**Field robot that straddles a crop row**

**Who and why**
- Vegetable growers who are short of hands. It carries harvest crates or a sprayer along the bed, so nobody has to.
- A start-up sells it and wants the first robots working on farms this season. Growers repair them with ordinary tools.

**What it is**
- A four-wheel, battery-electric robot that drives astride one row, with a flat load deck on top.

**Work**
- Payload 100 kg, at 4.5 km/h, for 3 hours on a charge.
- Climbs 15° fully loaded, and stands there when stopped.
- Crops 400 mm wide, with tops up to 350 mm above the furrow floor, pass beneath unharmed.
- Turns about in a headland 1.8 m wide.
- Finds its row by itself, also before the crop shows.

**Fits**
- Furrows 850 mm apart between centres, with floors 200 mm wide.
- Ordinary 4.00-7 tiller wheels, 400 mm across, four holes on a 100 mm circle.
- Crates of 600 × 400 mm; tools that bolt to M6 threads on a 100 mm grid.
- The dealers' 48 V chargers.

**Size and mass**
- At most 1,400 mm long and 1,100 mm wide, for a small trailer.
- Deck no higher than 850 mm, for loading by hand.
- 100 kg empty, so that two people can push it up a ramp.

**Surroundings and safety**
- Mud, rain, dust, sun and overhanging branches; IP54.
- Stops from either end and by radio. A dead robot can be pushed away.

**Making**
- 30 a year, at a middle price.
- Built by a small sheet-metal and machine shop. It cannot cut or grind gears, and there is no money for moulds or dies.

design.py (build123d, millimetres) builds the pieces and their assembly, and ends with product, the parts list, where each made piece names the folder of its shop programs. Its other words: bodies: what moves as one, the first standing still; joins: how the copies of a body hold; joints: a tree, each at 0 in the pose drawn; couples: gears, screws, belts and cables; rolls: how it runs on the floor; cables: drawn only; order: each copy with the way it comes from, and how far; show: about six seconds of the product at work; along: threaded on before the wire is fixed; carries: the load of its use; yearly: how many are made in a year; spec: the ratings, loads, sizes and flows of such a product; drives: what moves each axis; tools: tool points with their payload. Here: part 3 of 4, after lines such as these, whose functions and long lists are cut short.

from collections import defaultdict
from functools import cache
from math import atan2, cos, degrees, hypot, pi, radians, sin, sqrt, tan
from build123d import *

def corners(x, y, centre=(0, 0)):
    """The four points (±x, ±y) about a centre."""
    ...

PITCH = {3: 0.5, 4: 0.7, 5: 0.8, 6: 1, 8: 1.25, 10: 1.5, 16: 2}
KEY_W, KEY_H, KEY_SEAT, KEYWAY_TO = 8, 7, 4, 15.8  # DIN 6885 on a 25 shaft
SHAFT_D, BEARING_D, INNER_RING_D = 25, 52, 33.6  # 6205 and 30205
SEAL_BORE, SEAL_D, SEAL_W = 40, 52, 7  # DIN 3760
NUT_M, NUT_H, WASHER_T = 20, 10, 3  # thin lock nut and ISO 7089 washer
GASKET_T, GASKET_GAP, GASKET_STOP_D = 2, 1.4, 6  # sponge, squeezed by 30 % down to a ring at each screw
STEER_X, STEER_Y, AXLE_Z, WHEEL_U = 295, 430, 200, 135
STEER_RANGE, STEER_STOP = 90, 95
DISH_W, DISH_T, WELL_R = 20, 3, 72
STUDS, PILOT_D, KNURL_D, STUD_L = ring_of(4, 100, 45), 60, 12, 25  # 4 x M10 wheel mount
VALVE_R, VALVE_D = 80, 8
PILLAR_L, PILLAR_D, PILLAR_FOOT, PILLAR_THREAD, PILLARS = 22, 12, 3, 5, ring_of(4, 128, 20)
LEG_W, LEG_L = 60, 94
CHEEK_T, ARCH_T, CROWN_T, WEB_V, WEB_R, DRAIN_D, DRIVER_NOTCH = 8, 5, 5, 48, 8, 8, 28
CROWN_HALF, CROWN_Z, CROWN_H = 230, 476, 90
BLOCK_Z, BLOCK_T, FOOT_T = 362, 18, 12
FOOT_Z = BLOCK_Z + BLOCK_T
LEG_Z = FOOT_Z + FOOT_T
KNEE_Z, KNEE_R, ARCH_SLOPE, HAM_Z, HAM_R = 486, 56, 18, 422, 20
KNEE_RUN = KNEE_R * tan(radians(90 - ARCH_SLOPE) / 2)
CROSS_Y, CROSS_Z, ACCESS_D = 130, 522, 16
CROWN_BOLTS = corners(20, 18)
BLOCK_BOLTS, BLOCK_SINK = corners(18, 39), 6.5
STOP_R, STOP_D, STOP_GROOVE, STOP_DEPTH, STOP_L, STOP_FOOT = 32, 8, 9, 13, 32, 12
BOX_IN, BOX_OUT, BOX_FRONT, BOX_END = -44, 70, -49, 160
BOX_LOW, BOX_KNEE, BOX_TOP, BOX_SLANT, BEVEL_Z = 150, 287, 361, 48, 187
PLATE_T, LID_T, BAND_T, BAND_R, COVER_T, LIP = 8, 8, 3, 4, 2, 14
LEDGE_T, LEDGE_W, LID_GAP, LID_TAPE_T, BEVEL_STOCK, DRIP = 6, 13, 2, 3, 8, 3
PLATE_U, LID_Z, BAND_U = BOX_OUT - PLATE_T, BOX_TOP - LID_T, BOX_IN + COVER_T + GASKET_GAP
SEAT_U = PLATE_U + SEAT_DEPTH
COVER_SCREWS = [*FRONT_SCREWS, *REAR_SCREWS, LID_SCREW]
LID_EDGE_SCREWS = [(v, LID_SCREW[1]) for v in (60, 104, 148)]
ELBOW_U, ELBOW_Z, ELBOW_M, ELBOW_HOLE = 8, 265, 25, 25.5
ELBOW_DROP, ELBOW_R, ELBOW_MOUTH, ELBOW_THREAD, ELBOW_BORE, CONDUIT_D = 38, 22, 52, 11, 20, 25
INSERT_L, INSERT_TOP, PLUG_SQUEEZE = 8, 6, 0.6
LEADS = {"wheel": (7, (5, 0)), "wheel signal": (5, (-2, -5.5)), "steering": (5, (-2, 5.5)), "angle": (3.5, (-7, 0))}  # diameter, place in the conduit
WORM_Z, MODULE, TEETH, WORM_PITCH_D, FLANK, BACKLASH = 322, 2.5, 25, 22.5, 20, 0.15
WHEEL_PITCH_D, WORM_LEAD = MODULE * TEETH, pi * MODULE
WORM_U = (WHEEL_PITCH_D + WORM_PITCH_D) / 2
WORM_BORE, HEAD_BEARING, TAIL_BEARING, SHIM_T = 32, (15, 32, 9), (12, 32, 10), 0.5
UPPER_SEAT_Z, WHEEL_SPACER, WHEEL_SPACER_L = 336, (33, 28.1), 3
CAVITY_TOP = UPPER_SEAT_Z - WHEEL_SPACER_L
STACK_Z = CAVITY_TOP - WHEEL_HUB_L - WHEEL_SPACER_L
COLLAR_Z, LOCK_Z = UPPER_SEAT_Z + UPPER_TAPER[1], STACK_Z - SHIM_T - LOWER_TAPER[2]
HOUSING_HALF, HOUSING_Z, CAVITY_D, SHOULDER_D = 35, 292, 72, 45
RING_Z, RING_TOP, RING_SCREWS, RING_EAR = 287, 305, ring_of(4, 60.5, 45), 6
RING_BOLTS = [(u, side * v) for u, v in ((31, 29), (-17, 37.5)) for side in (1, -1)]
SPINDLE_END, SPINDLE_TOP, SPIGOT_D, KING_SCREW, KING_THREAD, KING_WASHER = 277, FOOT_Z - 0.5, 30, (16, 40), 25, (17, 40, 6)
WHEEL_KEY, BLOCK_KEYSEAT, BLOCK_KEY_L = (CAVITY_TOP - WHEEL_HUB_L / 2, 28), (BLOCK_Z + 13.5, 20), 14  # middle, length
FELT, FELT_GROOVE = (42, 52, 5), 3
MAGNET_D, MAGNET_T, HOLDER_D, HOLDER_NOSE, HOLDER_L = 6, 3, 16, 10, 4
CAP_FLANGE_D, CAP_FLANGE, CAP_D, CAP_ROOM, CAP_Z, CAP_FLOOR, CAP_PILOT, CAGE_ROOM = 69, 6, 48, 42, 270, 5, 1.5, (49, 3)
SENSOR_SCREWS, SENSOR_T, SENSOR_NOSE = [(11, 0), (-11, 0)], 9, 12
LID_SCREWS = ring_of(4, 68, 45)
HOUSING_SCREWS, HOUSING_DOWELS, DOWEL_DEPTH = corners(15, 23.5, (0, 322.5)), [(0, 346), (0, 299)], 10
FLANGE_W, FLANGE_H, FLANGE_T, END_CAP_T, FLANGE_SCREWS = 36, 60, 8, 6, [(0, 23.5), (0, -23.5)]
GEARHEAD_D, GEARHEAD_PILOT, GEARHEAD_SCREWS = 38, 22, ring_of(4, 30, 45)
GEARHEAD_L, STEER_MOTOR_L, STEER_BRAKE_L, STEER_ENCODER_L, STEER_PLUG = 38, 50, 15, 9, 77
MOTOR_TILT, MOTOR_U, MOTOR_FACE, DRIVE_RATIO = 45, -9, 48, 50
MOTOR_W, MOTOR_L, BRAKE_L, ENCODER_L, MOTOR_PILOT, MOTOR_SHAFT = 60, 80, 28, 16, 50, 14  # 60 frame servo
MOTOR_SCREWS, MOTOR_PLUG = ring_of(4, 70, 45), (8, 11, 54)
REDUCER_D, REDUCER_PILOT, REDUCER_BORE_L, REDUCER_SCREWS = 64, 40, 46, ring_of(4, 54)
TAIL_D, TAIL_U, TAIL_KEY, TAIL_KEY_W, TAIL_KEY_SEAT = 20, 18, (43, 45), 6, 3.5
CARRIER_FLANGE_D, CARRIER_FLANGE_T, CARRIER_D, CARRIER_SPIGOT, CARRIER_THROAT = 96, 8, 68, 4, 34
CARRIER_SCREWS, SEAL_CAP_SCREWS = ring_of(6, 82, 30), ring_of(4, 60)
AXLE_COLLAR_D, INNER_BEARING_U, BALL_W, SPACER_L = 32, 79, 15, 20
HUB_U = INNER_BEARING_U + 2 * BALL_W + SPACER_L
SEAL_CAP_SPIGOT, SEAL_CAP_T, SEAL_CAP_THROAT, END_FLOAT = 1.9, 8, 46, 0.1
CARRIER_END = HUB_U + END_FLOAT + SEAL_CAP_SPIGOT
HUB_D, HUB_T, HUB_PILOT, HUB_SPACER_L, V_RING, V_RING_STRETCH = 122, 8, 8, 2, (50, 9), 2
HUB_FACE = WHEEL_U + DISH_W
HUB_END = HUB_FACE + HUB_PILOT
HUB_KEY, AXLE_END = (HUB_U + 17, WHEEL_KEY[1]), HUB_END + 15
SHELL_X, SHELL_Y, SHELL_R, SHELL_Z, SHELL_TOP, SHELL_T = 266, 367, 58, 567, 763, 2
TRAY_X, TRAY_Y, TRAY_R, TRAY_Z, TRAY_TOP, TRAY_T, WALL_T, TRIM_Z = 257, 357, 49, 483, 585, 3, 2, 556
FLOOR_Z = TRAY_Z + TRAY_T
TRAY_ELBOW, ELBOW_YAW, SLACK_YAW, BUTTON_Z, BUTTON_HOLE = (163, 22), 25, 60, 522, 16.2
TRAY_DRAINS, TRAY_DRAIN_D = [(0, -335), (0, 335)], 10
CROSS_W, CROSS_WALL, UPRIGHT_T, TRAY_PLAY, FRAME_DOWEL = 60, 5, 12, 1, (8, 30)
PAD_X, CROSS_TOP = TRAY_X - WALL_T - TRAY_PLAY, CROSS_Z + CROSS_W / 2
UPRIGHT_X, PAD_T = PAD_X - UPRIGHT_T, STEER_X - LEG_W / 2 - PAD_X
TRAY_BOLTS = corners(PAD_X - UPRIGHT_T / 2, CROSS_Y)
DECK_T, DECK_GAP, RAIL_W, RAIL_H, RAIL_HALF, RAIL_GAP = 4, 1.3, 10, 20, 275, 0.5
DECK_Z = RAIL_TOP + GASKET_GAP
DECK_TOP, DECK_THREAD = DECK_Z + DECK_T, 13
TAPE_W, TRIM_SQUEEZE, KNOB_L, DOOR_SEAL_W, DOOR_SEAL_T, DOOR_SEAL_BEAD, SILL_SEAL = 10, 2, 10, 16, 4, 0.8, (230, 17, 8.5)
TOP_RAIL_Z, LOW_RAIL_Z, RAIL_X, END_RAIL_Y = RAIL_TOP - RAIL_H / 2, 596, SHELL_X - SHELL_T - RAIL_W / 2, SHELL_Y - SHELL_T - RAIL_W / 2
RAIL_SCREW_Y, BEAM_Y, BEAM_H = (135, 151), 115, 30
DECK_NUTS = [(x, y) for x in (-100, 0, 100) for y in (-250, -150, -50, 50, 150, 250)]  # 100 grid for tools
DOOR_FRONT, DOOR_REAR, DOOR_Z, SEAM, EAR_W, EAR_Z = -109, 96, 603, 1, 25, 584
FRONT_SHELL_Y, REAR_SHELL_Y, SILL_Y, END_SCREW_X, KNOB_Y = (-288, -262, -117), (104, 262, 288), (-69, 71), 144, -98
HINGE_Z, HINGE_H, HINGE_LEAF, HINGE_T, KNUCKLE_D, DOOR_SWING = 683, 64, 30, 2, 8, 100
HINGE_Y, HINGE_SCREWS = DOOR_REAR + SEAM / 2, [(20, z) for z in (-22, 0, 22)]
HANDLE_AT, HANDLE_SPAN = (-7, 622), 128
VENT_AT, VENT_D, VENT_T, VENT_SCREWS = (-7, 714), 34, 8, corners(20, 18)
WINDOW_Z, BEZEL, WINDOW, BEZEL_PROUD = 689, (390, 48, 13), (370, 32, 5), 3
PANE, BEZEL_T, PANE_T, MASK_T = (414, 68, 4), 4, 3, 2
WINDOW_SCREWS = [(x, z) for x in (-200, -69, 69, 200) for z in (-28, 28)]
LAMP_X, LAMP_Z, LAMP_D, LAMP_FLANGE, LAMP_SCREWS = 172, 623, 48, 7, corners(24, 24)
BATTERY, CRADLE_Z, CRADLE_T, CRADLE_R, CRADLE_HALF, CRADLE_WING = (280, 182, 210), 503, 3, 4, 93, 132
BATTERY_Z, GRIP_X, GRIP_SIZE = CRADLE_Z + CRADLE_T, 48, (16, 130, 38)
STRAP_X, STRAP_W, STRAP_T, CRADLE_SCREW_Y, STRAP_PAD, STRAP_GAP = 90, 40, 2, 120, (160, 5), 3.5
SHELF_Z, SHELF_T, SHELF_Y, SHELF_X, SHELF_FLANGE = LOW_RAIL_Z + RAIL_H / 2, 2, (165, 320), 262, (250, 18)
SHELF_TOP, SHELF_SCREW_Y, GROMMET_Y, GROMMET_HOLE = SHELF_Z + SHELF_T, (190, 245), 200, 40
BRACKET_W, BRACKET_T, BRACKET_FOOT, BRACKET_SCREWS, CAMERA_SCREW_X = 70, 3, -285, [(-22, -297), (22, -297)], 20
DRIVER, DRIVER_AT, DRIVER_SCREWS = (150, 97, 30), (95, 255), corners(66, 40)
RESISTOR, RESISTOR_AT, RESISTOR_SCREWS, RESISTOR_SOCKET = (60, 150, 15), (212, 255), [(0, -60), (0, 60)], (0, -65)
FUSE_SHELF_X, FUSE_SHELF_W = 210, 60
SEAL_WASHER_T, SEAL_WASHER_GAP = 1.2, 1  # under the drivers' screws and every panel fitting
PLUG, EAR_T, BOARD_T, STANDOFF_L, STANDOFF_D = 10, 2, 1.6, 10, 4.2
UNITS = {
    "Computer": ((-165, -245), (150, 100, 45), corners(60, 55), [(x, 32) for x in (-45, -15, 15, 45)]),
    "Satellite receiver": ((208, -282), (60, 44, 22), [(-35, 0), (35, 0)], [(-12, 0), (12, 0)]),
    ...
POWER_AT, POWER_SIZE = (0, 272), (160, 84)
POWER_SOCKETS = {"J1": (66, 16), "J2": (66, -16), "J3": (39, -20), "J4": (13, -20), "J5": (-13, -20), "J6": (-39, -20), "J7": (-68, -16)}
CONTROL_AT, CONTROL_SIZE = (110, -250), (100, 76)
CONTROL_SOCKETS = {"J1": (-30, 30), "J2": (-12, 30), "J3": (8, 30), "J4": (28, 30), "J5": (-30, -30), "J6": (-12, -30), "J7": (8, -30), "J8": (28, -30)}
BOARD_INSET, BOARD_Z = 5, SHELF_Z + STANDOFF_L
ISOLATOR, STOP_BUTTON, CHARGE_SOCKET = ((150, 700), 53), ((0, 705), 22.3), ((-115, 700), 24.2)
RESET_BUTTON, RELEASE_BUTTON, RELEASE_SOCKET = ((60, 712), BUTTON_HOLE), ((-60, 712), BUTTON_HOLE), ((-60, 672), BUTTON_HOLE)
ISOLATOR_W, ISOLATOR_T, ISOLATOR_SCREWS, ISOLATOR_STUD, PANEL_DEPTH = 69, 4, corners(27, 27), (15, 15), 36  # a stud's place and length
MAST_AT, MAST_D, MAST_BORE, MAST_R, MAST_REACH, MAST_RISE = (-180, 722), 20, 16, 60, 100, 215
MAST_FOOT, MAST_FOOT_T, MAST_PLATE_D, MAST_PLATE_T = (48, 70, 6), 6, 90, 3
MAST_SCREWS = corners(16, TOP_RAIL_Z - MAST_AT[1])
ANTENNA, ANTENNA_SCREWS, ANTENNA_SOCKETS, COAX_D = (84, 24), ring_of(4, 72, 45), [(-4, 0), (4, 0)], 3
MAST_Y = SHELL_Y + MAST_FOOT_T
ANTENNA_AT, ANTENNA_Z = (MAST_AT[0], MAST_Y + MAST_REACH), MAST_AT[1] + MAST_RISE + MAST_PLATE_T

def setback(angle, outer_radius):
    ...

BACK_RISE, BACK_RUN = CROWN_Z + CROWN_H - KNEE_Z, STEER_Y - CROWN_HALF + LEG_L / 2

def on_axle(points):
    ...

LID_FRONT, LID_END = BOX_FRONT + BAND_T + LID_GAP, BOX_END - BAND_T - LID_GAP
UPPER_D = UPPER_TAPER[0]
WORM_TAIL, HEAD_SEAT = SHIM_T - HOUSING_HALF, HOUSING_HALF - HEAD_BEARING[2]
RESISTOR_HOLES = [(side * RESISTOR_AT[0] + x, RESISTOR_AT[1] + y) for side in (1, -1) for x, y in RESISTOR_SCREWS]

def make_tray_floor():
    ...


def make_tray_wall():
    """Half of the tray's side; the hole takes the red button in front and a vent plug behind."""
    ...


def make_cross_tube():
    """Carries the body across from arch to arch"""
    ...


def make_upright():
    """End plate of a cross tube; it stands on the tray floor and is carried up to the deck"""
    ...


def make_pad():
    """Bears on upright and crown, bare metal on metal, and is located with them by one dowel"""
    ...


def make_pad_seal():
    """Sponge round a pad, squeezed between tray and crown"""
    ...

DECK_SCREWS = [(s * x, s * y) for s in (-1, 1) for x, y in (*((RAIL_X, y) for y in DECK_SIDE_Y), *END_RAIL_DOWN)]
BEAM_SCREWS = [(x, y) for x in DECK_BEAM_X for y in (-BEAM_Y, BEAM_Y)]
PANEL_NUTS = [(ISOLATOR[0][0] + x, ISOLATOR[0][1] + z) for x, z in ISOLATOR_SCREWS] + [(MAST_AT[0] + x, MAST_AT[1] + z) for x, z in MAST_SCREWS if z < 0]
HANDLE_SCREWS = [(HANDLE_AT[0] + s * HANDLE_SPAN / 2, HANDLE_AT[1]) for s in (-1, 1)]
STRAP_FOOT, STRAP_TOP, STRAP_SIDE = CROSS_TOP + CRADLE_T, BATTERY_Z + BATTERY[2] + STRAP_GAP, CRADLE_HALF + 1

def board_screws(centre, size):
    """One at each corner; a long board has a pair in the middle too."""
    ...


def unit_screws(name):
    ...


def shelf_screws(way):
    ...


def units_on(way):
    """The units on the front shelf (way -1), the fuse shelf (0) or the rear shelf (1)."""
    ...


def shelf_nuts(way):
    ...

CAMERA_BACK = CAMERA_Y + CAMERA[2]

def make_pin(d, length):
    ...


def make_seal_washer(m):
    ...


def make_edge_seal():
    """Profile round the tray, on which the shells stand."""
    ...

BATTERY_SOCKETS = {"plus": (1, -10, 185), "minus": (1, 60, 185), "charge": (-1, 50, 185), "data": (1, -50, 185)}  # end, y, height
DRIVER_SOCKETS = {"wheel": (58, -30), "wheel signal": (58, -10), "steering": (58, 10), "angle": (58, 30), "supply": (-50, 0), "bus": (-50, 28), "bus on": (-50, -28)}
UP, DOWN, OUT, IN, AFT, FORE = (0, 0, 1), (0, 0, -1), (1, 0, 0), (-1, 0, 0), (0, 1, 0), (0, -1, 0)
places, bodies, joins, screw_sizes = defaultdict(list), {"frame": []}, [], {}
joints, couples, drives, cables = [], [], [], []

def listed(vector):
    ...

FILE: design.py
class Group:
    """A sub-assembly. Its signs mirror places and directions to the robot's other side or end."""

    def __init__(self, name, body="frame", origin=(0, 0, 0), signs=(1, 1)):
        self.name, self.body, self.origin, self.signs, self.steps = name, body, Vector(origin), signs, []

    def aside(self, name, body=None):
        return Group(f"{self.name} {name}", body or self.body, self.origin, self.signs)

    def way(self, direction):
        x, y, z = direction
        return Vector(self.signs[0] * x, self.signs[1] * y, z)

    def point(self, spot):
        return self.origin + self.way(spot)

    def copy(self, piece, spot=(0, 0, 0), z=UP, x=None, body=None):
        x = x or (AFT if abs(tuple(z)[0]) > 0.9 else OUT)
        places[piece].append(Plane(self.point(spot), self.way(x), self.way(z)).location)
        name = f"{piece}-{len(places[piece])}"
        bodies.setdefault(body or self.body, []).append(name)
        return name

    def step(self, names, way=None, travel=None, path=None, **more):
        move = {"path": [listed(self.way(p)) for p in path]} if path else {"from": listed(self.way(way)), "travel": travel} if way else {}
        self.steps.append({"put": names, **move, **more})

    def put(self, piece, spot=(0, 0, 0), z=UP, x=None, way=None, travel=60, path=None, body=None, join=None, to=()):
        name = self.copy(piece, spot, z, x, body)
        self.step([name], way, travel, path)
        joins.extend([name, other, join] for other in to)
        return name

    def row(self, piece, spots, z, travel, x=None, join=None, to=()):
        names = [self.copy(piece, spot, z, x) for spot in spots]
        self.step(names, z, travel)
        joins.extend([name, other, join] for name in names for other in to)
        return names

    def screws(self, kind, m, length, spots, head):
        screw_sizes[piece := f"{kind} screw M{m}x{length}"] = (kind, m, length)
        return self.row(piece, spots, head, length + 4)

    def take(self, group, way=None, travel=None, path=None, **more):
        self.steps.append({"group": group.name, "steps": group.steps})
        self.step([f"@{group.name}"], way, travel, path, **more)

    def hinge(self, name, on, moves, spot, axis, **more):
        joints.append({"name": name, "type": "hinge", "on": on, "moves": moves, "at": listed(self.point(spot)), "axis": listed(axis), **more})


def at_u(u, points):
    return [(u, v, z) for v, z in points]


def at_v(v, points, centre=(0, 0)):
    return [(centre[0] + u, v, centre[1] + z) for u, z in points]


def at_z(z, points, centre=(0, 0)):
    return [(centre[0] + u, centre[1] + v, z) for u, v in points]


def polar(angle):
    """A direction in the (v, z) plane."""
    return Vector(0, cos(radians(angle)), sin(radians(angle)))


def steering_unit(corner):
    unit, worm_body = corner.aside("steering unit"), f"{corner.name} worm"
    housing = unit.put("Steering housing")
    cup, cone = unit.copy("Upper bearing cup", (0, 0, COLLAR_Z), DOWN), unit.copy("Upper bearing cone", (0, 0, COLLAR_Z), DOWN, body="frame")
    unit.step([cup, cone], UP, 30)
    spindle = unit.put("Spindle", (0, 0, BLOCK_Z), way=UP, travel=90, body="frame", join="press", to=[cone])
    joins.append([cup, housing, "press"])
    unit.put("Wheel spacer", (0, 0, CAVITY_TOP + WHEEL_SPACER_L / 2), way=DOWN, travel=70, body="frame")
    unit.put("Long key", (UPPER_D / 2 - KEY_SEAT, 0, WHEEL_KEY[0]), OUT, UP, path=[(6, 0, 0), (0, 0, -70)], body="frame", join="press", to=[spindle])
    wheel = unit.put("Worm wheel", (0, 0, WORM_Z), way=DOWN, travel=70, body="frame")
    unit.put("Wheel spacer", (0, 0, STACK_Z + WHEEL_SPACER_L / 2), way=DOWN, travel=40, body="frame")
    ring = unit.put("Bearing ring", (0, 0, RING_Z), way=DOWN, travel=40)
    unit.screws("Countersunk", 4, 16, at_z(RING_Z, RING_BOLTS), DOWN)
    unit.put("Spindle shim", (0, 0, STACK_Z - SHIM_T), way=DOWN, travel=40, body="frame")
    cup, cone = unit.copy("Bearing cup", (0, 0, LOCK_Z)), unit.copy("Bearing cone", (0, 0, LOCK_Z), body="frame")
    unit.step([cup, cone], DOWN, 35)
    joins.append([cup, ring, "press"])
    unit.put("Lock nut", (0, 0, LOCK_Z - 7), way=DOWN, travel=20, body="frame")
    holder = unit.put("Magnet holder", (0, 0, SPINDLE_END), way=DOWN, travel=10, body="frame", join="glue", to=[spindle])
    unit.put("Magnet", (0, 0, SPINDLE_END - HOLDER_L), way=DOWN, travel=10, body="frame", join="glue", to=[holder])
    unit.put("Sensor cap", (0, 0, CAP_Z), way=DOWN, travel=25)
    unit.screws("Cap", 3, 14, at_z(RING_Z - CAP_FLANGE, RING_SCREWS), DOWN)
    unit.put("Angle sensor", (0, 0, CAP_Z), x=(corner.signs[0] * corner.signs[1], 0, 0), way=DOWN, travel=15)
    unit.screws("Cap", 3, 14, at_z(CAP_Z - SENSOR_T, SENSOR_SCREWS), DOWN)

    screw, drive, mesh = corner.aside("worm and bearing"), corner.aside("worm drive"), (WORM_U, WORM_Z)
    on_axis = lambda v: (WORM_U, v, WORM_Z)
    outer, inner = screw.copy("Head bearing outer", on_axis(HEAD_SEAT), AFT), screw.copy("Head bearing inner", on_axis(HEAD_SEAT), AFT, body=worm_body)
    screw.step([outer, inner])
    worm = screw.put("Worm", on_axis(0), AFT, way=FORE, travel=25, body=worm_body, join="press", to=[inner])
    unit.take(screw, AFT, 80, lead=WORM_LEAD, at=listed(corner.point(on_axis(0))))
    # The tail bearing is pressed on by its inner ring while the worm's head end is still open and stands on an anvil
    outer, inner = unit.copy("Tail bearing outer", on_axis(WORM_TAIL), AFT), unit.copy("Tail bearing inner", on_axis(WORM_TAIL), AFT, body=worm_body)
    unit.step([outer, inner], FORE, 20)
    joins.append([inner, worm, "press"])
    face = on_axis(HOUSING_HALF + FLANGE_T)
    gearhead, *motor = (drive.copy(piece, face, FORE, DOWN) for piece in ("Steering gearhead", "Steering motor", "Steering brake", "Steering encoder"))
    shaft = drive.copy("Gearhead shaft", face, FORE, OUT, worm_body)
    drive.step([gearhead, *motor, shaft])
    drive.put("Worm flange", on_axis(HOUSING_HALF), AFT, way=FORE, travel=30)
    drive.screws("Countersunk", 3, 12, at_v(HOUSING_HALF, GEARHEAD_SCREWS, mesh), FORE)
    unit.take(drive, AFT, 30)
    unit.screws("Cap", 5, 16, at_v(HOUSING_HALF + FLANGE_T, FLANGE_SCREWS, mesh), AFT)
    unit.put("Shim", on_axis(-HOUSING_HALF), AFT, way=FORE, travel=10)
    unit.put("Worm cap", on_axis(-HOUSING_HALF), FORE, way=FORE, travel=10)
    unit.screws("Countersunk", 5, 16, at_v(-HOUSING_HALF - END_CAP_T, FLANGE_SCREWS, mesh), FORE)
    unit.row("Dowel", at_u(SEAT_U - DOWEL_DEPTH, HOUSING_DOWELS), OUT, 20, join="press", to=[housing])

    steering = f"{corner.name} steering"
    corner.hinge(steering, "frame", corner.body, (0, 0, BLOCK_Z), UP, range=[-STEER_RANGE, STEER_RANGE])
    corner.hinge(worm_body, corner.body, worm_body, on_axis(0), (0, corner.signs[0], 0))
    couples.append({"follows": worm_body, "drive": steering, "ratio": TEETH, "between": [worm, wheel]})
    drives.append({"joint": steering, "by": [gearhead, shaft], "rated": 60, "peak": 120, "speed": 72, "brake": True})
    return unit


def drive_unit(corner):
    unit, rotor_body, axis = corner.aside("drive unit"), f"{corner.name} rotor", polar(MOTOR_TILT)
    face, flange = (SEAT_U, 0, AXLE_Z), Vector(MOTOR_U, 0, AXLE_Z) + axis * MOTOR_FACE
    case, output = unit.copy("Reducer case", face, OUT, axis), unit.copy("Reducer output", face, OUT, corner.valve, f"{corner.name} wheel")
    sleeve = unit.copy("Reducer input", flange, -axis, OUT, rotor_body)
    unit.step([case, output, sleeve])
    motor, brake, encoder = (unit.copy(piece, flange, -axis, OUT) for piece in ("Drive motor", "Drive brake", "Drive encoder"))
    rotor = unit.copy("Drive rotor", flange, -axis, OUT, rotor_body)
    unit.step([motor, brake, encoder, rotor], axis, 40)
    unit.screws("Cap", 5, 16, [flange + axis * 8 + Vector(a, 0, 0) + polar(MOTOR_TILT + 90) * b for a, b in MOTOR_SCREWS], axis)

    wheel = f"{corner.name} wheel"
    corner.hinge(wheel, corner.body, wheel, (WHEEL_U, 0, AXLE_Z), OUT)
    corner.hinge(rotor_body, corner.body, rotor_body, flange, corner.way(axis))
    couples.append({"follows": rotor_body, "drive": wheel, "ratio": DRIVE_RATIO, "between": [sleeve, output], "unit": True})
    drives.append({"joint": wheel, "by": [motor, rotor], "rated": 57, "peak": 115, "speed": 360, "brake": True})
    return unit


def on_axle_at(u):
    return (u, 0, AXLE_Z)


def axle_unit(corner):
    unit, wheel, key = corner.aside("axle unit"), f"{corner.name} wheel", corner.valve
    housing = unit.put("Axle housing", on_axle_at(BOX_OUT), OUT)
    inners = []
    for u in (INNER_BEARING_U, HUB_U - BALL_W):
        if inners:
            unit.put("Outer spacer", on_axle_at(u - SPACER_L / 2), OUT, way=OUT, travel=45)
            unit.put("Inner spacer", on_axle_at(u - SPACER_L / 2), OUT, way=OUT, travel=45, body=wheel)
        outer, inner = unit.copy("Axle bearing outer", on_axle_at(u), OUT), unit.copy("Axle bearing inner", on_axle_at(u), OUT, body=wheel)
        unit.step([outer, inner], OUT, 60)
        joins.append([outer, housing, "press"])
        inners.append(inner)
    axle = unit.put("Axle", on_axle_at(BOX_OUT), OUT, key, way=IN, travel=120, body=wheel, join="press", to=inners)
    unit.put("Hub spacer", on_axle_at(HUB_U + HUB_SPACER_L / 2), OUT, way=OUT, travel=60, body=wheel)
    for side in (key, -key):
        unit.put("Long key", Vector(on_axle_at(HUB_KEY[0])) + side * (SHAFT_D / 2 - KEY_SEAT), side, OUT, path=[side * 5, (60, 0, 0)], body=wheel, join="press", to=[axle])
    unit.put("Tail key", Vector(on_axle_at(TAIL_KEY[0])) + key * (TAIL_D / 2 - TAIL_KEY_SEAT), key, OUT, way=key, travel=50, body=wheel, join="press", to=[axle])
    cap = unit.put("Seal cap", on_axle_at(CARRIER_END), OUT, way=OUT, travel=55)
    unit.screws("Cap", 4, 16, at_u(CARRIER_END + SEAL_CAP_T, on_axle(SEAL_CAP_SCREWS)), OUT)
    unit.put("Lip seal", on_axle_at(CARRIER_END + SEAL_CAP_T - SEAL_W), OUT, way=OUT, travel=50, join="press", to=[cap])
    return unit, axle


def round_axle(corner, u, points):
    """Points of the hub's pattern, turned to where the wheel stands."""
    a, flip = corner.valve, corner.signs[0] * corner.signs[1]
    return [Vector(on_axle_at(u)) + a * x + Vector(0, -a.Z, a.Y) * flip * y for x, y in points]

def wheel_box(corner, hand):
    """The whole corner below the leg, but for its wheel."""
    plate = corner.put(f"Box plate {hand}")
    band = corner.put(f"Box band {hand}", way=IN, join="weld", to=[plate])  # TIG, all round outside
    for ledge in ("Front ledge", "Rear ledge"):
        flip = corner.signs[0] * corner.signs[1]
        corner.put(ledge, (BAND_U + LEDGE_T * (flip < 0), 0, 0), (flip, 0, 0), AFT, way=IN, travel=20, join="weld", to=[band])
    corner.put(f"Seal washer M{ELBOW_M}", (ELBOW_U, BOX_FRONT, ELBOW_Z), FORE, way=FORE, travel=20)
    elbow = corner.put("Conduit elbow", (ELBOW_U, BOX_FRONT, ELBOW_Z), AFT, UP, way=FORE, travel=20)
    corner.put("Elbow nut", (ELBOW_U, BOX_FRONT + BAND_T, ELBOW_Z), AFT, path=[(0, 25, 0), (-80, 0, 0)])
    corner.put("Lead insert", (ELBOW_U, BOX_FRONT, ELBOW_Z), AFT, way=AFT, travel=20, join="press", to=[elbow])
    corner.take(steering_unit(corner), path=[(-6.7, 0, 0), (0, 0, 115)])
    corner.screws("Countersunk", 6, 20, at_u(BOX_OUT, HOUSING_SCREWS), OUT)
    top = corner.aside("lid")
    lid = top.put(f"Box lid {hand}")
    for v, way in ((LID_FRONT, FORE), (LID_END, AFT)):
        top.put("Lid seal", ((BAND_U + PLATE_U) / 2, v, LID_Z + LID_T / 2), way, way=way, travel=10, join="glue", to=[lid])
    corner.take(top, UP, 60)
    corner.screws("Countersunk", 5, 16, at_z(BOX_TOP, LID_SCREWS), UP)
    corner.screws("Button", 4, 16, at_u(BOX_OUT, LID_EDGE_SCREWS), OUT)
    corner.put("Lip seal", (0, 0, BOX_TOP - SEAL_W), way=UP, join="press", to=[lid])
    corner.put("Stop pin", (-STOP_R, 0, LID_Z - STOP_FOOT), way=UP, join="press", to=[lid])
    corner.put("Block key", (SPIGOT_D / 2 - KEY_SEAT, 0, BLOCK_KEYSEAT[0] - BLOCK_KEYSEAT[1] / 2), OUT, UP, way=OUT, body="frame")  # tight between its seat's flanks; block and foot shut it in
    corner.take(drive_unit(corner), IN, 120)
    corner.screws("Countersunk", 5, 16, at_u(BOX_OUT, on_axle(REDUCER_SCREWS)), OUT)
    bearings, axle = axle_unit(corner)
    corner.take(bearings, OUT, 60)
    corner.screws("Cap", 6, 16, at_u(BOX_OUT + CARRIER_FLANGE_T, on_axle(CARRIER_SCREWS)), OUT)
    hub = corner.aside("hub", f"{corner.name} wheel")
    flange = hub.put("Hub", on_axle_at(HUB_FACE), OUT, corner.valve)
    hub.row("Wheel stud", round_axle(corner, HUB_FACE - HUB_T, STUDS), IN, 30, join="press", to=[flange])
    hub.put("V-ring", on_axle_at(HUB_FACE - HUB_T), IN, way=IN, travel=30, join="press", to=[flange])
    corner.take(hub, OUT, 55)
    joins.append([flange, axle, "press"])
    corner.put("Washer M20", on_axle_at(HUB_END), OUT, way=OUT, travel=25, body=hub.body)
    corner.put("Nut M20", on_axle_at(HUB_END + WASHER_T), OUT, way=OUT, travel=20, body=hub.body)
    cover = corner.aside("cover")
    sheet = cover.put(f"Box cover {hand}")
    cover.put(f"Box gasket {hand}", way=OUT, join="glue", to=[sheet])
    cover.row("Gasket stop", at_u(BOX_IN + COVER_T, COVER_SCREWS), OUT, 10, join="glue", to=[sheet])
    corner.take(cover, IN, 60)
    corner.screws("Button", 4, 10, at_u(BOX_IN, COVER_SCREWS), IN)


def wheel_on(corner, tread_angle):
    """Tyres are not turned over for the right side: all chevrons point the same way."""
    fitting = corner.aside("wheel", f"{corner.name} wheel")
    fitting.steps, middle = robot.steps, on_axle_at(WHEEL_U)
    tread = corner.way(polar(tread_angle))
    tyre = fitting.copy("Tyre", middle, corner.way(OUT), tread)
    rim, valve = fitting.copy("Rim", middle, OUT, corner.valve), fitting.copy("Valve", round_axle(corner, WHEEL_U, [(VALVE_R, 0)])[0], OUT)
    fitting.step([tyre, rim, valve], OUT, 110)
    fitting.row("Nut M10", round_axle(corner, HUB_FACE + DISH_T, STUDS), OUT, 50)
    pillars = fitting.row("Disc pillar", round_axle(corner, HUB_FACE + DISH_T, PILLARS), OUT, 50)
    cap, disc_u = fitting.aside("disc"), HUB_FACE + DISH_T + PILLAR_L
    disc = cap.put("Wheel disc", on_axle_at(disc_u), OUT, corner.valve)
    studs = [cap.put("Disc stud", spot, OUT, way=IN, travel=10, join="glue", to=[disc]) for spot in round_axle(corner, disc_u, PILLARS)]
    fitting.take(cap, OUT, 35)
    joins.extend([stud, pillar, "snap"] for stud, pillar in zip(studs, pillars))
    return tyre


def arch(side):
    """Welded in a jig from the crown tube and two legs (TIG); the bright blocks are screwed on after coating."""
    frame = Group(f"{side.name} arch", origin=(side.signs[0] * STEER_X, 0, 0))
    crown = frame.put("Crown", (0, 0, CROWN_Z + CROWN_H / 2), x=(side.signs[0], 0, 0))
    legs = [Group("", origin=(side.signs[0] * STEER_X, -end * STEER_Y, 0), signs=(side.signs[0], end)) for end in (1, -1)]
    slope = polar(degrees(atan2(BACK_RISE, BACK_RUN)))
    normal = Vector(0, -slope.Z, slope.Y)
    for leg in legs:
        leg.steps, flip = frame.steps, leg.signs[0] * leg.signs[1]
        cheeks = [leg.put("Cheek", (u - flip * CHEEK_T / 2, 0, LEG_Z), (flip, 0, 0), AFT, way=FORE, join="weld", to=[crown]) for u in ((LEG_W - CHEEK_T) / 2, (CHEEK_T - LEG_W) / 2)]
        back = leg.put("Back strip", Vector(0, -LEG_L / 2, KNEE_Z) + slope * KNEE_RUN, -normal, slope, way=normal, travel=30, join="weld", to=[*cheeks, crown])
        leg.put("Leg web", (0, WEB_V, CROWN_Z), x=(flip, 0, 0), way=DOWN, travel=100, join="weld", to=[*cheeks, crown, back])
        leg.put("Shin strip", (0, -LEG_L / 2, LEG_Z), AFT, UP, way=FORE, travel=20, join="weld", to=cheeks)
        leg.put("Foot", (0, 0, FOOT_Z), way=DOWN, travel=20, join="weld", to=cheeks)
    for leg in legs:
        block = leg.put("Joint block", (0, 0, BLOCK_Z), way=DOWN, travel=20)
        leg.put("Felt ring", (0, 0, BLOCK_Z + FELT_GROOVE), DOWN, way=DOWN, travel=20, join="glue", to=[block])  # keeps grit off the steering seal
        leg.screws("Cap", 6, 25, at_z(BLOCK_Z + BLOCK_SINK, BLOCK_BOLTS), DOWN)
    return frame


def hinge_holes(way):
    return [(HINGE_Y + way * y, HINGE_Z + z) for y, z in HINGE_SCREWS]


def door(side):
    """The right-hand door mirrors the left one"""
    leaf, sign = side.aside("door", f"{side.name} door"), side.signs[0]
    inner, pin = SHELL_X - SHELL_T, (SHELL_X + KNUCKLE_D / 2, HINGE_Y, HINGE_Z)
    sheet = lambda group, piece, **more: group.put(piece, (inner + SHELL_T * (sign < 0), 0, 0), (sign, 0, 0), AFT, **more)
    sheet(side, "Sill", way=OUT, travel=70)
    side.screws("Cap", 5, 10, at_u(SHELL_X, [(y, LOW_RAIL_Z) for y in SILL_Y]), OUT)
    leaf.row("Clinch nut", at_u(inner, hinge_holes(-1)), IN, 10, join="press", to=[sheet(leaf, "Door")])
    leaf.put("Handle", (SHELL_X, *HANDLE_AT), OUT, way=OUT, travel=10)
    leaf.screws("Button", 8, 12, at_u(inner, HANDLE_SCREWS), IN)
    leaf.put("Vent", (inner, *VENT_AT), OUT, way=IN, travel=10)
    leaf.screws("Button", 3, 8, [(SHELL_X, VENT_AT[0] + y, VENT_AT[1] + z) for y, z in VENT_SCREWS], OUT)
    leaf.step([leaf.copy("Hinge fixed leaf", pin, (0, 0, sign), body="frame"), leaf.copy("Hinge door leaf", pin, (0, 0, sign))], OUT, 60)
    leaf.screws("Button", 4, 8, at_u(SHELL_X + HINGE_T, hinge_holes(-1)), OUT)
    side.take(leaf, OUT, 80)
    side.screws("Button", 4, 8, at_u(SHELL_X + HINGE_T, hinge_holes(1)), OUT)
    knobs = {}
    for level, z in (("upper", TOP_RAIL_Z), ("lower", LOW_RAIL_Z)):
        name, spot = f"{side.name} {level} knob", (SHELL_X, KNOB_Y, z)
        side.put("Knob", spot, OUT, way=OUT, travel=70, body=name)
        turns = KNOB_L / PITCH[5] * 360
        joints.append({"name": name, "type": "screw", "on": "frame", "moves": name, "at": listed(side.point(spot)), "axis": listed(side.way(OUT)), "pitch": PITCH[5], "range": [0, turns], "comes_out": True})
        knobs[name] = turns
    side.hinge(leaf.body, "frame", leaf.body, pin, (0, 0, sign), range=[0, DOOR_SWING], after=knobs, holds_by="hand")


def fit_units(group, way):
    for unit in units_on(way):
        group.put(unit.removesuffix(" 2"), (*UNITS[unit][0], SHELF_TOP), way=UP, travel=70)
        group.screws("Button", 4, 8, at_z(SHELF_TOP + EAR_T, unit_screws(unit)), UP)


def shelf_group(name, way, board, centre, size):
    group = Group(name)
    sheet = group.put(name.capitalize())
    group.row("Standoff", at_z(SHELF_Z, board_screws(centre, size)), UP, 15, join="press", to=[sheet])
    group.row("Clinch nut", at_z(SHELF_Z, shelf_nuts(way)), DOWN, 25, join="press", to=[sheet])
    group.put("Grommet", (0, way * GROMMET_Y, SHELF_Z), way=UP, travel=20, join="snap", to=[sheet])
    group.put(board, (*centre, BOARD_Z), way=UP, travel=20)
    group.screws("Button", 3, 6, at_z(BOARD_Z + BOARD_T, board_screws(centre, size)), UP)
    fit_units(group, way)
    return group


def panel_part(group, piece, spot, out, m, panel_t):
    group.put(f"Seal washer M{m}", spot, out, way=out, travel=20)
    group.put(piece, spot, out, way=out, travel=50)
    group.put(f"Panel nut M{m}", Vector(spot) - Vector(out) * panel_t, -Vector(out), way=-Vector(out), travel=40)


robot = Group("robot")
sides = [Group(name, signs=(sign, 1)) for name, sign in (("left", 1), ("right", -1))]
CORNERS = {"front left": (1, 1, 37, 182), "front right": (-1, 1, 250, 170), "rear left": (1, -1, 211, 173), "rear right": (-1, -1, 100, 178)}  # signs, and where valve and tread stand
for side in sides:
    side.steps = robot.steps

# Tray and cross members (TIG), then the arches
tray_floor = robot.put("Tray floor", (0, 0, TRAY_Z))
front_wall = robot.put("Tray wall", way=FORE, travel=370, join="weld", to=[tray_floor])
robot.put("Tray wall", x=IN, way=AFT, travel=370, join="weld", to=[tray_floor, front_wall])
robot.put("Edge seal", (0, 0, TRIM_Z), way=UP, travel=30, join="glue", to=[front_wall])
uprights = {}
for end in (-1, 1):
    member = Group(f"{'front' if end < 0 else 'rear'} cross member", signs=(end, end))
    tube = member.put("Cross tube", (0, CROSS_Y, CROSS_Z), x=IN)
    for x in (UPRIGHT_X, -UPRIGHT_X - UPRIGHT_T):
        uprights[end * x / abs(x), end] = member.put("Upright", (x, CROSS_Y, CROSS_Z), OUT, way=(x / abs(x), 0, 0), travel=20, join="weld", to=[tube])
    robot.take(member, UP, 100)
robot.row("Seal washer M6", at_z(TRAY_Z, TRAY_BOLTS), DOWN, 10)
robot.screws("Cap", 6, 16, at_z(TRAY_Z - SEAL_WASHER_GAP, TRAY_BOLTS), DOWN)
for side in sides:
    for end in (-1, 1):
        side.put("Frame dowel", (UPRIGHT_X, end * CROSS_Y, CROSS_Z), OUT, way=OUT, travel=30, join="press", to=[uprights[side.signs[0], end]])
        pad = side.put("Pad", (PAD_X, end * CROSS_Y, CROSS_Z), OUT, way=OUT, travel=30)
        side.put("Pad seal", (TRAY_X - 2, end * CROSS_Y, CROSS_Z), OUT, way=OUT, travel=30, join="glue", to=[pad])
    robot.take(arch(side), side.way(OUT), 40)
    side.screws("Cap", 8, 30, [(PAD_X + PAD_T + CROWN_T, end * CROSS_Y + y, CROSS_Z + z) for end in (-1, 1) for y, z in CROWN_BOLTS], OUT)
    side.steps[-1]["travel"] = LEG_W + 30

# Four corners, each with its elbow and driver in the tray
wheel_boxes = []
for name, (sx, sy, valve_angle, _) in CORNERS.items():
    corner = Group(name, f"{name} box", (sx * STEER_X, -sy * STEER_Y, 0), (sx, sy))
    corner.valve = Vector(0, sy * polar(valve_angle).Y, polar(valve_angle).Z)
    corner.slack = name == "front left"  # this conduit hangs in a deeper bight
    corner.yaw = radians(SLACK_YAW if corner.slack else ELBOW_YAW)
    wheel_box(corner, "A" if sx * sy > 0 else "B")
    wheel_boxes.append(corner)
    robot.take(corner, DOWN, 60)
    leg = Group("", origin=corner.origin, signs=corner.signs)
    leg.steps = robot.steps
    leg.put("Spindle washer", (0, 0, LEG_Z), path=[(0, 0, 2), (0, 90, 0)])
    leg.put("Spindle screw", (0, 0, LEG_Z + KING_WASHER[2]), way=UP, travel=160)
    bay = Group("", signs=(sx, -sy))
    bay.steps = robot.steps
    bay.put(f"Seal washer M{ELBOW_M}", (*TRAY_ELBOW, TRAY_Z), DOWN, way=DOWN, travel=20)
    elbow = bay.put("Conduit elbow", (*TRAY_ELBOW, TRAY_Z), x=(sin(corner.yaw), cos(corner.yaw), 0), way=DOWN, travel=30)
    bay.put("Elbow nut", (*TRAY_ELBOW, FLOOR_Z), way=UP, travel=100)
    bay.put("Lead insert", (*TRAY_ELBOW, TRAY_Z), way=UP, travel=100, join="press", to=[elbow])
    bay.put("Motor driver", (*DRIVER_AT, FLOOR_Z), way=UP, travel=100)
    bay.row("Seal washer M4", at_z(TRAY_Z, DRIVER_SCREWS, DRIVER_AT), DOWN, 10)
    bay.screws("Cap", 4, 10, at_z(TRAY_Z - SEAL_WASHER_GAP, DRIVER_SCREWS, DRIVER_AT), DOWN)
robot.row("Brake resistor", [(side * RESISTOR_AT[0], RESISTOR_AT[1], FLOOR_Z) for side in (1, -1)], UP, 110)
robot.row("Seal washer M4", at_z(TRAY_Z, RESISTOR_HOLES), DOWN, 10)
robot.screws("Cap", 4, 10, at_z(TRAY_Z - SEAL_WASHER_GAP, RESISTOR_HOLES), DOWN)
for spot in at_z(TRAY_Z, TRAY_DRAINS):
    robot.put("Drain valve", spot, way=DOWN, travel=15, join="snap", to=[tray_floor])
panel_part(robot, "Red button", (0, -TRAY_Y, BUTTON_Z), FORE, 16, WALL_T)
panel_part(robot, "Breather", (0, TRAY_Y, BUTTON_Z), AFT, 16, WALL_T)

# Battery, rails and shelves
robot.put("Cradle", way=UP, travel=270)
robot.put("Battery", (0, 0, BATTERY_Z), way=UP, travel=270)
for side in sides:
    strap = side.aside("strap")
    strap.put("Strap pad", (STRAP_X, 0, STRAP_TOP), DOWN, AFT, way=DOWN, travel=20, join="glue", to=[strap.put("Strap", (STRAP_X, 0, 0))])
    side.take(strap, UP, 220)
robot.screws("Cap", 5, 12, at_z(CROSS_TOP + CRADLE_T + STRAP_T, corners(STRAP_X, CRADLE_SCREW_Y)), UP)


def rails(piece, z):
    for side in sides:
        robot.put(piece, (side.signs[0] * RAIL_X, 0, z), way=side.way(OUT), travel=80)
        side.screws("Cap", 5, 20, at_u(UPRIGHT_X, [(end * y, z) for end in (-1, 1) for y in RAIL_SCREW_Y]), IN)


fuses = Group("fuse shelf")
fuses.row("Clinch nut", at_z(SHELF_Z, shelf_nuts(0)), DOWN, 60, join="press", to=[fuses.put("Fuse shelf")])
fit_units(fuses, 0)
robot.take(fuses, UP, 220)
robot.screws("Cap", 5, 10, at_z(CROSS_TOP + SHELF_T, [(FUSE_SHELF_X, -CRADLE_SCREW_Y), (FUSE_SHELF_X, CRADLE_SCREW_Y)]), UP)
rails("Low rail", LOW_RAIL_Z)
front_shelf = shelf_group("front shelf", -1, "Controller board", CONTROL_AT, CONTROL_SIZE)
front_shelf.put("Camera bracket", way=UP, travel=70)
front_shelf.screws("Button", 4, 8, at_z(SHELF_TOP + BRACKET_T, BRACKET_SCREWS), UP)
front_shelf.put("Stereo camera", (0, CAMERA_BACK, WINDOW_Z), FORE, way=FORE, travel=20)
front_shelf.screws("Button", 4, 10, at_v(CAMERA_BACK + BRACKET_T, [(-CAMERA_SCREW_X, WINDOW_Z), (CAMERA_SCREW_X, WINDOW_Z)]), AFT)
for way, group in ((-1, front_shelf), (1, shelf_group("rear shelf", 1, "Power board", POWER_AT, POWER_SIZE))):
    robot.take(group, UP, 180)
    robot.screws("Button", 4, 12, at_z(SHELF_TOP, shelf_screws(way)), UP)
rails("Top rail", TOP_RAIL_Z)
robot.row("Deck beam", [(0, y, DECK_Z - BEAM_H / 2) for y in (-BEAM_Y, BEAM_Y)], UP, 40, x=AFT)

# Shells, doors and deck
for k, side in enumerate(sides, 1):
    side.put("Sill seal", (TRAY_X, (DOOR_FRONT + DOOR_REAR) / 2, LOW_RAIL_Z - (RAIL_H + SILL_SEAL[1]) / 2), OUT, way=OUT, travel=80, join="glue", to=[front_wall])
    side.put("Door seal", (SHELL_X - SHELL_T, (DOOR_FRONT + DOOR_REAR) / 2, SHELF_Z), OUT, (0, side.signs[0], 0), way=OUT, travel=80, join="glue", to=[f"Low rail-{k}", f"Top rail-{k}", "Front shell-1", "Rear shell-1"])
face, behind = Group("front shell"), SHELL_T - SHELL_Y
pane_back = behind + BEZEL_T + GASKET_GAP + PANE_T
front_shell = face.put("Front shell")
face.put("Bezel", (0, behind, WINDOW_Z), FORE, way=AFT, travel=270, join="glue", to=[front_shell])  # sealing adhesive
face.put("Pane gasket", (0, behind + BEZEL_T + GASKET_T, WINDOW_Z), FORE, way=AFT, travel=270)
face.row("Gasket stop", at_v(behind + BEZEL_T, WINDOW_SCREWS, (0, WINDOW_Z)), AFT, 270)
face.put("Pane", (0, pane_back, WINDOW_Z), FORE, way=AFT, travel=270)
face.put("Window mask", (0, pane_back + MASK_T, WINDOW_Z), FORE, way=AFT, travel=270)
face.screws("Button", 3, 20, at_v(-SHELL_Y, WINDOW_SCREWS, (0, WINDOW_Z)), FORE)
face.row("Nut M3", at_v(pane_back + MASK_T, WINDOW_SCREWS, (0, WINDOW_Z)), AFT, 260)
for x in (-LAMP_X, LAMP_X):
    face.put("Lamp", (x, behind, LAMP_Z), FORE, way=AFT, travel=270)
    face.screws("Button", 3, 16, at_v(-SHELL_Y, LAMP_SCREWS, (x, LAMP_Z)), FORE)
    face.row("Nut M3", at_v(behind + LAMP_FLANGE, LAMP_SCREWS, (x, LAMP_Z)), AFT, 260)
back = Group("rear shell")
rear_shell = back.put("Rear shell")
for s in (1, -1):
    back.row("Clinch nut", at_u(s * (SHELL_X - SHELL_T), hinge_holes(1)), (-s, 0, 0), 10, join="press", to=[rear_shell])
back.row("Clinch nut", at_v(SHELL_Y - SHELL_T, PANEL_NUTS), FORE, 10, join="press", to=[rear_shell])
for piece, ((x, z), hole) in (("Stop button", STOP_BUTTON), ("Charge socket", CHARGE_SOCKET), ("Reset button", RESET_BUTTON), ("Release button", RELEASE_BUTTON), ("Release socket", RELEASE_SOCKET)):
    panel_part(back, piece, (x, SHELL_Y, z), AFT, int(hole), SHELL_T)
back.put("Isolator", (ISOLATOR[0][0], SHELL_Y, ISOLATOR[0][1]), AFT, way=AFT)
back.screws("Button", 4, 10, at_v(SHELL_Y + ISOLATOR_T, ISOLATOR_SCREWS, ISOLATOR[0]), AFT)
for way, group, screw_y in ((-1, face, FRONT_SHELL_Y), (1, back, REAR_SHELL_Y)):
    group.put("End rail", x=(way, 0, 0), way=UP, travel=30)
    group.screws("Button", 5, 12, at_v(way * SHELL_Y, [(-END_SCREW_X, TOP_RAIL_Z), (END_SCREW_X, TOP_RAIL_Z)]), (0, way, 0))
    robot.take(group, path=[(0, way * 4, 0), (0, 0, 9), (0, way * 400, 0)])
    for side in sides:
        side.screws("Cap", 5, 10, at_u(SHELL_X, [(y, z) for y in screw_y for z in (LOW_RAIL_Z, TOP_RAIL_Z)]), OUT)
for side in sides:
    door(side)
mast = Group("mast")
pole = mast.put("Mast", (MAST_AT[0], MAST_Y, MAST_AT[1]))
mast.put("Mast foot", (MAST_AT[0], MAST_Y, MAST_AT[1]), FORE, way=FORE, travel=20, join="weld", to=[pole])
mast.put("Mast plate", (*ANTENNA_AT, ANTENNA_Z - MAST_PLATE_T), way=UP, travel=20, join="weld", to=[pole])
mast.put("Antenna", (*ANTENNA_AT, ANTENNA_Z), way=UP, travel=20)
mast.screws("Button", 4, 10, at_z(ANTENNA_Z - MAST_PLATE_T, ANTENNA_SCREWS, ANTENNA_AT), DOWN)
robot.take(mast, AFT, 40)
robot.screws("Cap", 5, 16, at_v(MAST_Y, MAST_SCREWS[:2], MAST_AT), AFT)
robot.screws("Button", 4, 12, at_v(MAST_Y, MAST_SCREWS[2:], MAST_AT), AFT)
robot.put("Mast grommet", (MAST_AT[0], SHELL_Y - SHELL_T, MAST_AT[1]), AFT, way=FORE, travel=20, join="press", to=[rear_shell])
top = Group("deck")
deck = top.put("Deck", (0, 0, DECK_Z))
top.row("Deck nut", at_z(DECK_Z, DECK_NUTS), DOWN, 10, join="press", to=[deck])
top.put("Deck seal", (0, 0, DECK_Z), way=DOWN, travel=20, join="glue", to=[deck])
top.row("Gasket stop", at_z(DECK_Z, DECK_SCREWS), DOWN, 20)  # captive in the tape's holes
robot.take(top, UP, 40)
robot.screws("Button", 4, 16, at_z(DECK_TOP, DECK_SCREWS), UP)
robot.row("Seal washer M4", at_z(DECK_TOP, BEAM_SCREWS), UP, 10)
robot.screws("Button", 4, 16, at_z(DECK_TOP + SEAL_WASHER_GAP, BEAM_SCREWS), UP)
tyres = [wheel_on(corner, CORNERS[corner.name][3]) for corner in wheel_boxes]


# ======== Cable runs


def rounded_run(points, radius):
    """Places and directions along straight runs that are joined by bends."""
    points = [Vector(p) for p in points]
    run = [(points[0], (points[1] - points[0]).normalized())]
    for a, b, c in zip(points, points[1:], points[2:]):
        before, after = (b - a).normalized(), (c - b).normalized()
        angle = before.get_angle(after)
        reach = setback(angle, radius)
        middle = b + (after - before).normalized() * (hypot(reach, radius) - radius)
        run += [(b - before * reach, before), *[(middle, (before + after).normalized())] * (angle > 40), (b + after * reach, after)]
    run.append((points[-1], run[-1][1]))
    return [spot for k, spot in enumerate(run) if not k or (spot[0] - run[k - 1][0]).length > 1]


def cable(d, colour, run, group=robot):
    cables.append({"d": d, "finish": f"{colour} rubber", "through": [[body, listed(group.point(p)), listed(group.way(w))] for body, p, w in run]})


def wire(d, colour, *points):
    cable(d, colour, [("frame", p, w) for p, w in rounded_run(points, 3.2 * d)])


def over(a, height, *via):
    """Up from a socket, along a level lane through the points, and down to the last of them."""
    return [a, *[(p[0], p[1], height) for p in (a, *via)], via[-1]]


def socket(unit, k):
    (x, y), size, _, sockets = UNITS[unit]
    return (x + sockets[k][0], y + sockets[k][1], SHELF_TOP + size[2] + PLUG)


def header(board, name):
    (x, y), sockets, high = {"power": (POWER_AT, POWER_SOCKETS, 10), "control": (CONTROL_AT, CONTROL_SOCKETS, 7)}[board]
    return (x + sockets[name][0], y + sockets[name][1], BOARD_Z + BOARD_T + high)


def driver_socket(sx, end, name):
    x, y = DRIVER_SOCKETS[name]
    return (sx * (DRIVER_AT[0] + x), end * (DRIVER_AT[1] + y), FLOOR_Z + DRIVER[2] + PLUG)


def battery_socket(name):
    end, y, z = BATTERY_SOCKETS[name]
    return (end * (BATTERY[0] / 2 + PLUG), y, BATTERY_Z + z)


def motor_socket(side):
    return Vector(MOTOR_U + MOTOR_W / 2 + MOTOR_PLUG[0] + 1, 0, AXLE_Z) + polar(MOTOR_TILT) * (MOTOR_FACE + MOTOR_PLUG[2]) + polar(MOTOR_TILT + 90) * side * MOTOR_PLUG[1]


# Full lock takes 620 of conduit; each has 645 or more, and draws the rest through its leg from the bow under the arch.
CONDUIT_LOOP = [((ELBOW_U - 3, -97, 395), (-0.05, -0.08, 1)), ((0, -72, 460), (0, 0.7, 0.7)), ((0, -12, 477), (0, 1, -0.15)), ((0, 70, 451), (0, 1, -0.28))]
CONDUIT_RUN = [((6, 145, 438), (0.15, 1, -0.08)), ((14, 215, 437), (-0.05, 1, 0.02)), ((-12, 272, 440), (-0.75, 0.66, 0.04)), ((-68, 308, 444), (-0.8, 0.6, 0.02))]
SLACK_RUN = [((0, 150, 426), (0, 1, -0.33)), ((0, 245, 394), (0, 1, -0.15)), ((-24, 324, 410), (-0.55, 0.7, 0.42))]
LEAD_WAYS = {  # lane over the cross tube, way on inside the box
    "wheel": (560, [(13, -28, 265), (45, -8, 251), (45, 26, 244), motor_socket(-1) - polar(MOTOR_TILT) * 28, motor_socket(-1)]),
    "wheel signal": (568, [(6, -32, 259.5), (30, -16, 248), motor_socket(1) - polar(MOTOR_TILT) * 45, motor_socket(1)]),
    "steering": (575, [(6, -30, 270.5), (44, -18, 262), (54, 30, 268), (50, 70, 272), (WORM_U + 2, 108, 298), (WORM_U + 2, HOUSING_HALF + FLANGE_T + STEER_PLUG, 298)]),
    "angle": (582, [(1, -21, ELBOW_Z)]),
}


def lay(centre, first, last):
    """The direction across a run at each of its points: it starts and ends outward, and twists evenly between two of them."""
    across, heading, carried = Vector(OUT), centre[0][2], []
    for _, _, way in centre:
        if (turn := heading.cross(way)).length > 1e-6:
            across = across.rotate(Axis((0, 0, 0), turn), heading.get_angle(way))
        carried.append(across)
        heading = way
    twist = degrees(atan2(across.cross(Vector(OUT)).dot(heading), across.X))
    return [a.rotate(Axis((0, 0, 0), way), twist * min(max((k - first) / (last - first), 0), 1)) for k, (a, (_, _, way)) in enumerate(zip(carried, centre))]


def harness(corner):
    """The conduit from the wheel box to the tray, and the four leads inside it."""
    box, yaw, run = corner.body, corner.yaw, SLACK_RUN if corner.slack else CONDUIT_RUN
    wall, tray = Vector(ELBOW_U, BOX_FRONT, ELBOW_Z), Vector(TRAY_ELBOW[0] - STEER_X, STEER_Y - TRAY_ELBOW[1], TRAY_Z)
    outlet, seat = Vector(sin(yaw), -cos(yaw), 0), ELBOW_R + 6
    elbow = lambda face, inward, along: rounded_run([face + inward * INSERT_TOP, face - inward * ELBOW_DROP, face - inward * ELBOW_DROP + along * seat], ELBOW_R)
    near, far = elbow(wall, Vector(AFT), Vector(UP)), elbow(tray, Vector(UP), outlet)
    conduit = [(box, *near[-1]), (box, near[-1][0] + Vector(UP) * (ELBOW_MOUTH - seat), Vector(UP))]
    conduit += [(box if k == 0 else "frame", Vector(p), Vector(w).normalized()) for k, (p, w) in enumerate(CONDUIT_LOOP + run)]
    conduit += [("frame", far[-1][0] + outlet * (ELBOW_MOUTH - seat), -outlet), ("frame", far[-1][0], -outlet)]
    cable(CONDUIT_D, "black", conduit, corner)
    centre = [(box, p, w) for p, w in near[:-1]] + conduit + [("frame", p, -w) for p, w in far[-2::-1]]
    across = lay(centre, len(near), len(centre) - len(far) - 1)
    for name, (d, (du, dz)) in LEADS.items():
        lane, inside = LEAD_WAYS[name]
        lead = [(body, p + a * du + w.cross(a) * dz, w) for (body, p, w), a in zip(centre, across)]
        x, y, z = driver_socket(1, 1, name)
        start = [(box, p, -w) for p, w in rounded_run([lead[0][1], *inside], 3.2 * d)[:0:-1]]
        finish = [("frame", p, w) for p, w in rounded_run(over(tuple(lead[-1][1]), lane, (x - STEER_X, STEER_Y - y, z)), 3.2 * d)[1:]]
        cable(d, "orange" if name in ("wheel", "steering") else "grey", start + lead + finish, corner)


for corner in wheel_boxes:
    harness(corner)

PANEL_BACK = SHELL_Y - PANEL_DEPTH


def from_panel(fitting, dx, reach, *points):
    (x, z), _ = fitting
    return [(x + dx, PANEL_BACK, z), *[(p[0], p[1], z) for p in ((x + dx, PANEL_BACK - reach), *points)], points[-1]]


def from_battery(name, reach, *points):
    x, y, z = battery_socket(name)
    return [(x, y, z), *[(p[0], p[1], z) for p in ((x + reach, y), *points)], points[-1]]


def to_floor(start, height, via, hole, plug, lane):
    """Down through the nearer shelf's grommet to a plug on the tray floor."""
    end = 1 if plug[1] > 0 else -1
    return [*over(start, height, *via, (hole[0], end * (GROMMET_Y + hole[1]), lane)), (plug[0], plug[1], lane), plug]


def to_driver(start, height, via, hole, sx, end, name, lane=572):
    return to_floor(start, height, via, hole, driver_socket(sx, end, name), lane)


def isolator_stud(side, reach=0):
    (x, z), _ = ISOLATOR
    return (x + side * ISOLATOR_STUD[0], PANEL_BACK - ISOLATOR_STUD[1] - reach, z)


# 48 V
wire(8, "red", battery_socket("plus"), (*socket("Main fuse", 0)[:2], battery_socket("plus")[2]), socket("Main fuse", 0))
wire(8, "red", *over(socket("Main fuse", 1), 700, (223, 100), (135, 165))[:-1], isolator_stud(-1))
wire(8, "red", isolator_stud(1), isolator_stud(1, 20), (*socket("Contactor", 0)[:2], ISOLATOR[0][1]), socket("Contactor", 0))
wire(8, "red", *over(socket("Contactor", 1), 700, socket("Contactor 2", 0)))
wire(8, "red", *over(socket("Contactor 2", 1), 705, header("power", "J1")))
wire(8, "black", *from_battery("minus", 28, (178, 135), (66, 160), header("power", "J2")))
wire(4, "red", *over(header("power", "J1"), 668, socket("Brake chopper", 0)))
wire(4, "black", *over(header("power", "J2"), 662, socket("Brake chopper", 1)))
for side, k, height, via in ((1, 2, 666, [(150, 238), (75, 238)]), (-1, 3, 673, [(180, 243), (10, 243)])):
    plug = (side * RESISTOR_AT[0], RESISTOR_AT[1] + RESISTOR_SOCKET[1], FLOOR_Z + RESISTOR[2] + PLUG)
    wire(5, "white", *to_floor(socket("Brake chopper", k), height, via, (4 * side, -10), plug, 545))
wire(5, "red", *from_panel(CHARGE_SOCKET, 0, 40, (-200, 150), (-200, 50))[:-1], (-170, 50, battery_socket("charge")[2]), battery_socket("charge"))
wire(7, "red", *to_driver(header("power", "J3"), 662, [], (8, 0), 1, 1, "supply"))
wire(7, "red", *to_driver(header("power", "J4"), 662, [], (-8, 0), -1, 1, "supply"))
wire(7, "red", *to_driver(header("power", "J5"), 716, [(-165, 120), (-165, -120)], (8, 0), 1, -1, "supply"))
wire(7, "red", *to_driver(header("power", "J6"), 707, [(-176, 130), (-176, -130)], (-8, 0), -1, -1, "supply"))
wire(3.5, "red", *over(socket("Contactor", 0), 686, socket("Auxiliary fuse", 0)))
wire(3.5, "red", *over(socket("Auxiliary fuse", 1), 670, (165, -7), (165, 110), (0, 140), socket("Converter 24 V", 0)))
wire(3.5, "black", *over(header("power", "J7"), 668, socket("Converter 24 V", 1)))
wire(5, "red", *over(socket("Converter 24 V", 2), 672, socket("Converter 12 V", 0)))
# 24 V, the stop circuit and the brake release
wire(4, "blue", *over(socket("Converter 24 V", 3), 678, socket("Safety relay", 5)))
wire(5, "yellow", *over(socket("Safety relay", 2), 737, (-150, 225), socket("Contactor", 2)))
wire(5, "yellow", *over(socket("Safety relay", 6), 730, socket("Contactor 2", 2)))
wire(4, "yellow", *from_panel(STOP_BUTTON, 0, 20, (-100, 311), socket("Safety relay", 3)))
wire(4, "yellow", *from_panel(RESET_BUTTON, 0, 45, socket("Safety relay", 7)))
wire(4, "yellow", (0, 32 - TRAY_Y, BUTTON_Z), *over((0, -GROMMET_Y - 10, BUTTON_Z), 722, (-215, -130), socket("Safety relay", 0)))
wire(4, "yellow", *over(socket("Radio receiver", 2), 675, (100, -105), (-208, -105), socket("Safety relay", 4)))
wire(5, "yellow", *over(socket("Safety relay", 1), 699, (-235, 200), (-228, -100), (-150, -135), header("control", "J2")))
(release_x, low_z), (_, high_z), last_driver = RELEASE_SOCKET[0], RELEASE_BUTTON[0], driver_socket(1, 1, "bus on")
behind_panel = lambda z: [(release_x, PANEL_BACK, z), (release_x, PANEL_BACK - 14, z)]
wire(4, "blue", *behind_panel(low_z), *behind_panel(high_z - 3)[::-1])
wire(4, "blue", *behind_panel(high_z + 3), (-30, PANEL_BACK - 14, high_z + 3), (-30, 335, 660), (-30, 335, 560), (*last_driver[:2], 560), last_driver)

# 12 V and signals
wire(5, "blue", *over(socket("Converter 12 V", 2), 690, (-188, 150), (-188, -120), socket("Computer", 0)))
wire(5, "blue", *over(socket("Converter 12 V", 1), 682, (-155, 120), (-155, -110), header("control", "J1")))
for x, name in ((-LAMP_X, "J5"), (LAMP_X, "J8")):
    wire(3, "white", (x, behind + 26, LAMP_Z), *over((x, behind + 40, LAMP_Z), 668, header("control", name)))
wire(4, "purple", *to_driver(header("control", "J3"), 655, [], (0, -10), 1, -1, "bus on"))
wire(4, "purple", *over(driver_socket(1, -1, "bus"), 550, driver_socket(-1, -1, "bus")))
wire(4, "purple", *over(driver_socket(-1, -1, "bus on"), 586, (-200, -150), (-200, 150), driver_socket(-1, 1, "bus on")))
wire(4, "purple", *over(driver_socket(-1, 1, "bus"), 550, driver_socket(1, 1, "bus")))
wire(4, "grey", *over(header("control", "J6"), 684, socket("Computer", 3)))
wire(3.5, "grey", *over(socket("Radio receiver", 0), 660, header("control", "J4")))
wire(3.5, "grey", *from_battery("data", 25, (175, -200), header("control", "J7")))
wire(3.5, "grey", *over(socket("Satellite receiver", 0), 696, socket("Computer", 2)))
for (dx, _), turn, receiver in zip(ANTENNA_SOCKETS, (152, 162), ("Satellite receiver", "Radio receiver")):
    x, z, plug = MAST_AT[0] + dx, MAST_AT[1], socket(receiver, 1)
    down = rounded_run([(x, ANTENNA_AT[1], ANTENNA_Z - PLUG), (x, ANTENNA_AT[1], z), (x, SHELL_Y, z)], MAST_R)
    along = rounded_run(over((x, SHELL_Y), z, (x, turn + 150), (turn + 40, turn), plug)[1:], 10)
    cable(COAX_D, "black", [("frame", p, w) for p, w in down + along[1:]])
wire(4, "black", (-60, CAMERA_BACK + PLUG, WINDOW_Z), (-60, -280, WINDOW_Z), (*socket("Computer", 1)[:2], WINDOW_Z), socket("Computer", 1))


def copies(piece, shape):
    return [place * shape for place in places[piece]]


if __name__ == "__main__":
    assembly = Compound(children=[
        *copies("Tray floor", make_tray_floor()),  # Tray floor
        *copies("Tray wall", make_tray_wall()),  # Tray wall
        *copies("Edge seal", make_edge_seal()),  # Edge seal
        *copies("Cross tube", make_cross_tube()),  # Cross tube
        *copies("Upright", make_upright()),  # Upright
        *copies("Seal washer M6", make_seal_washer(6)),  # Seal washer M6
        *copies("Frame dowel", make_pin(*FRAME_DOWEL)),  # Frame dowel
        *copies("Pad", make_pad()),  # Pad
        *copies("Pad seal", make_pad_seal()),  # Pad seal
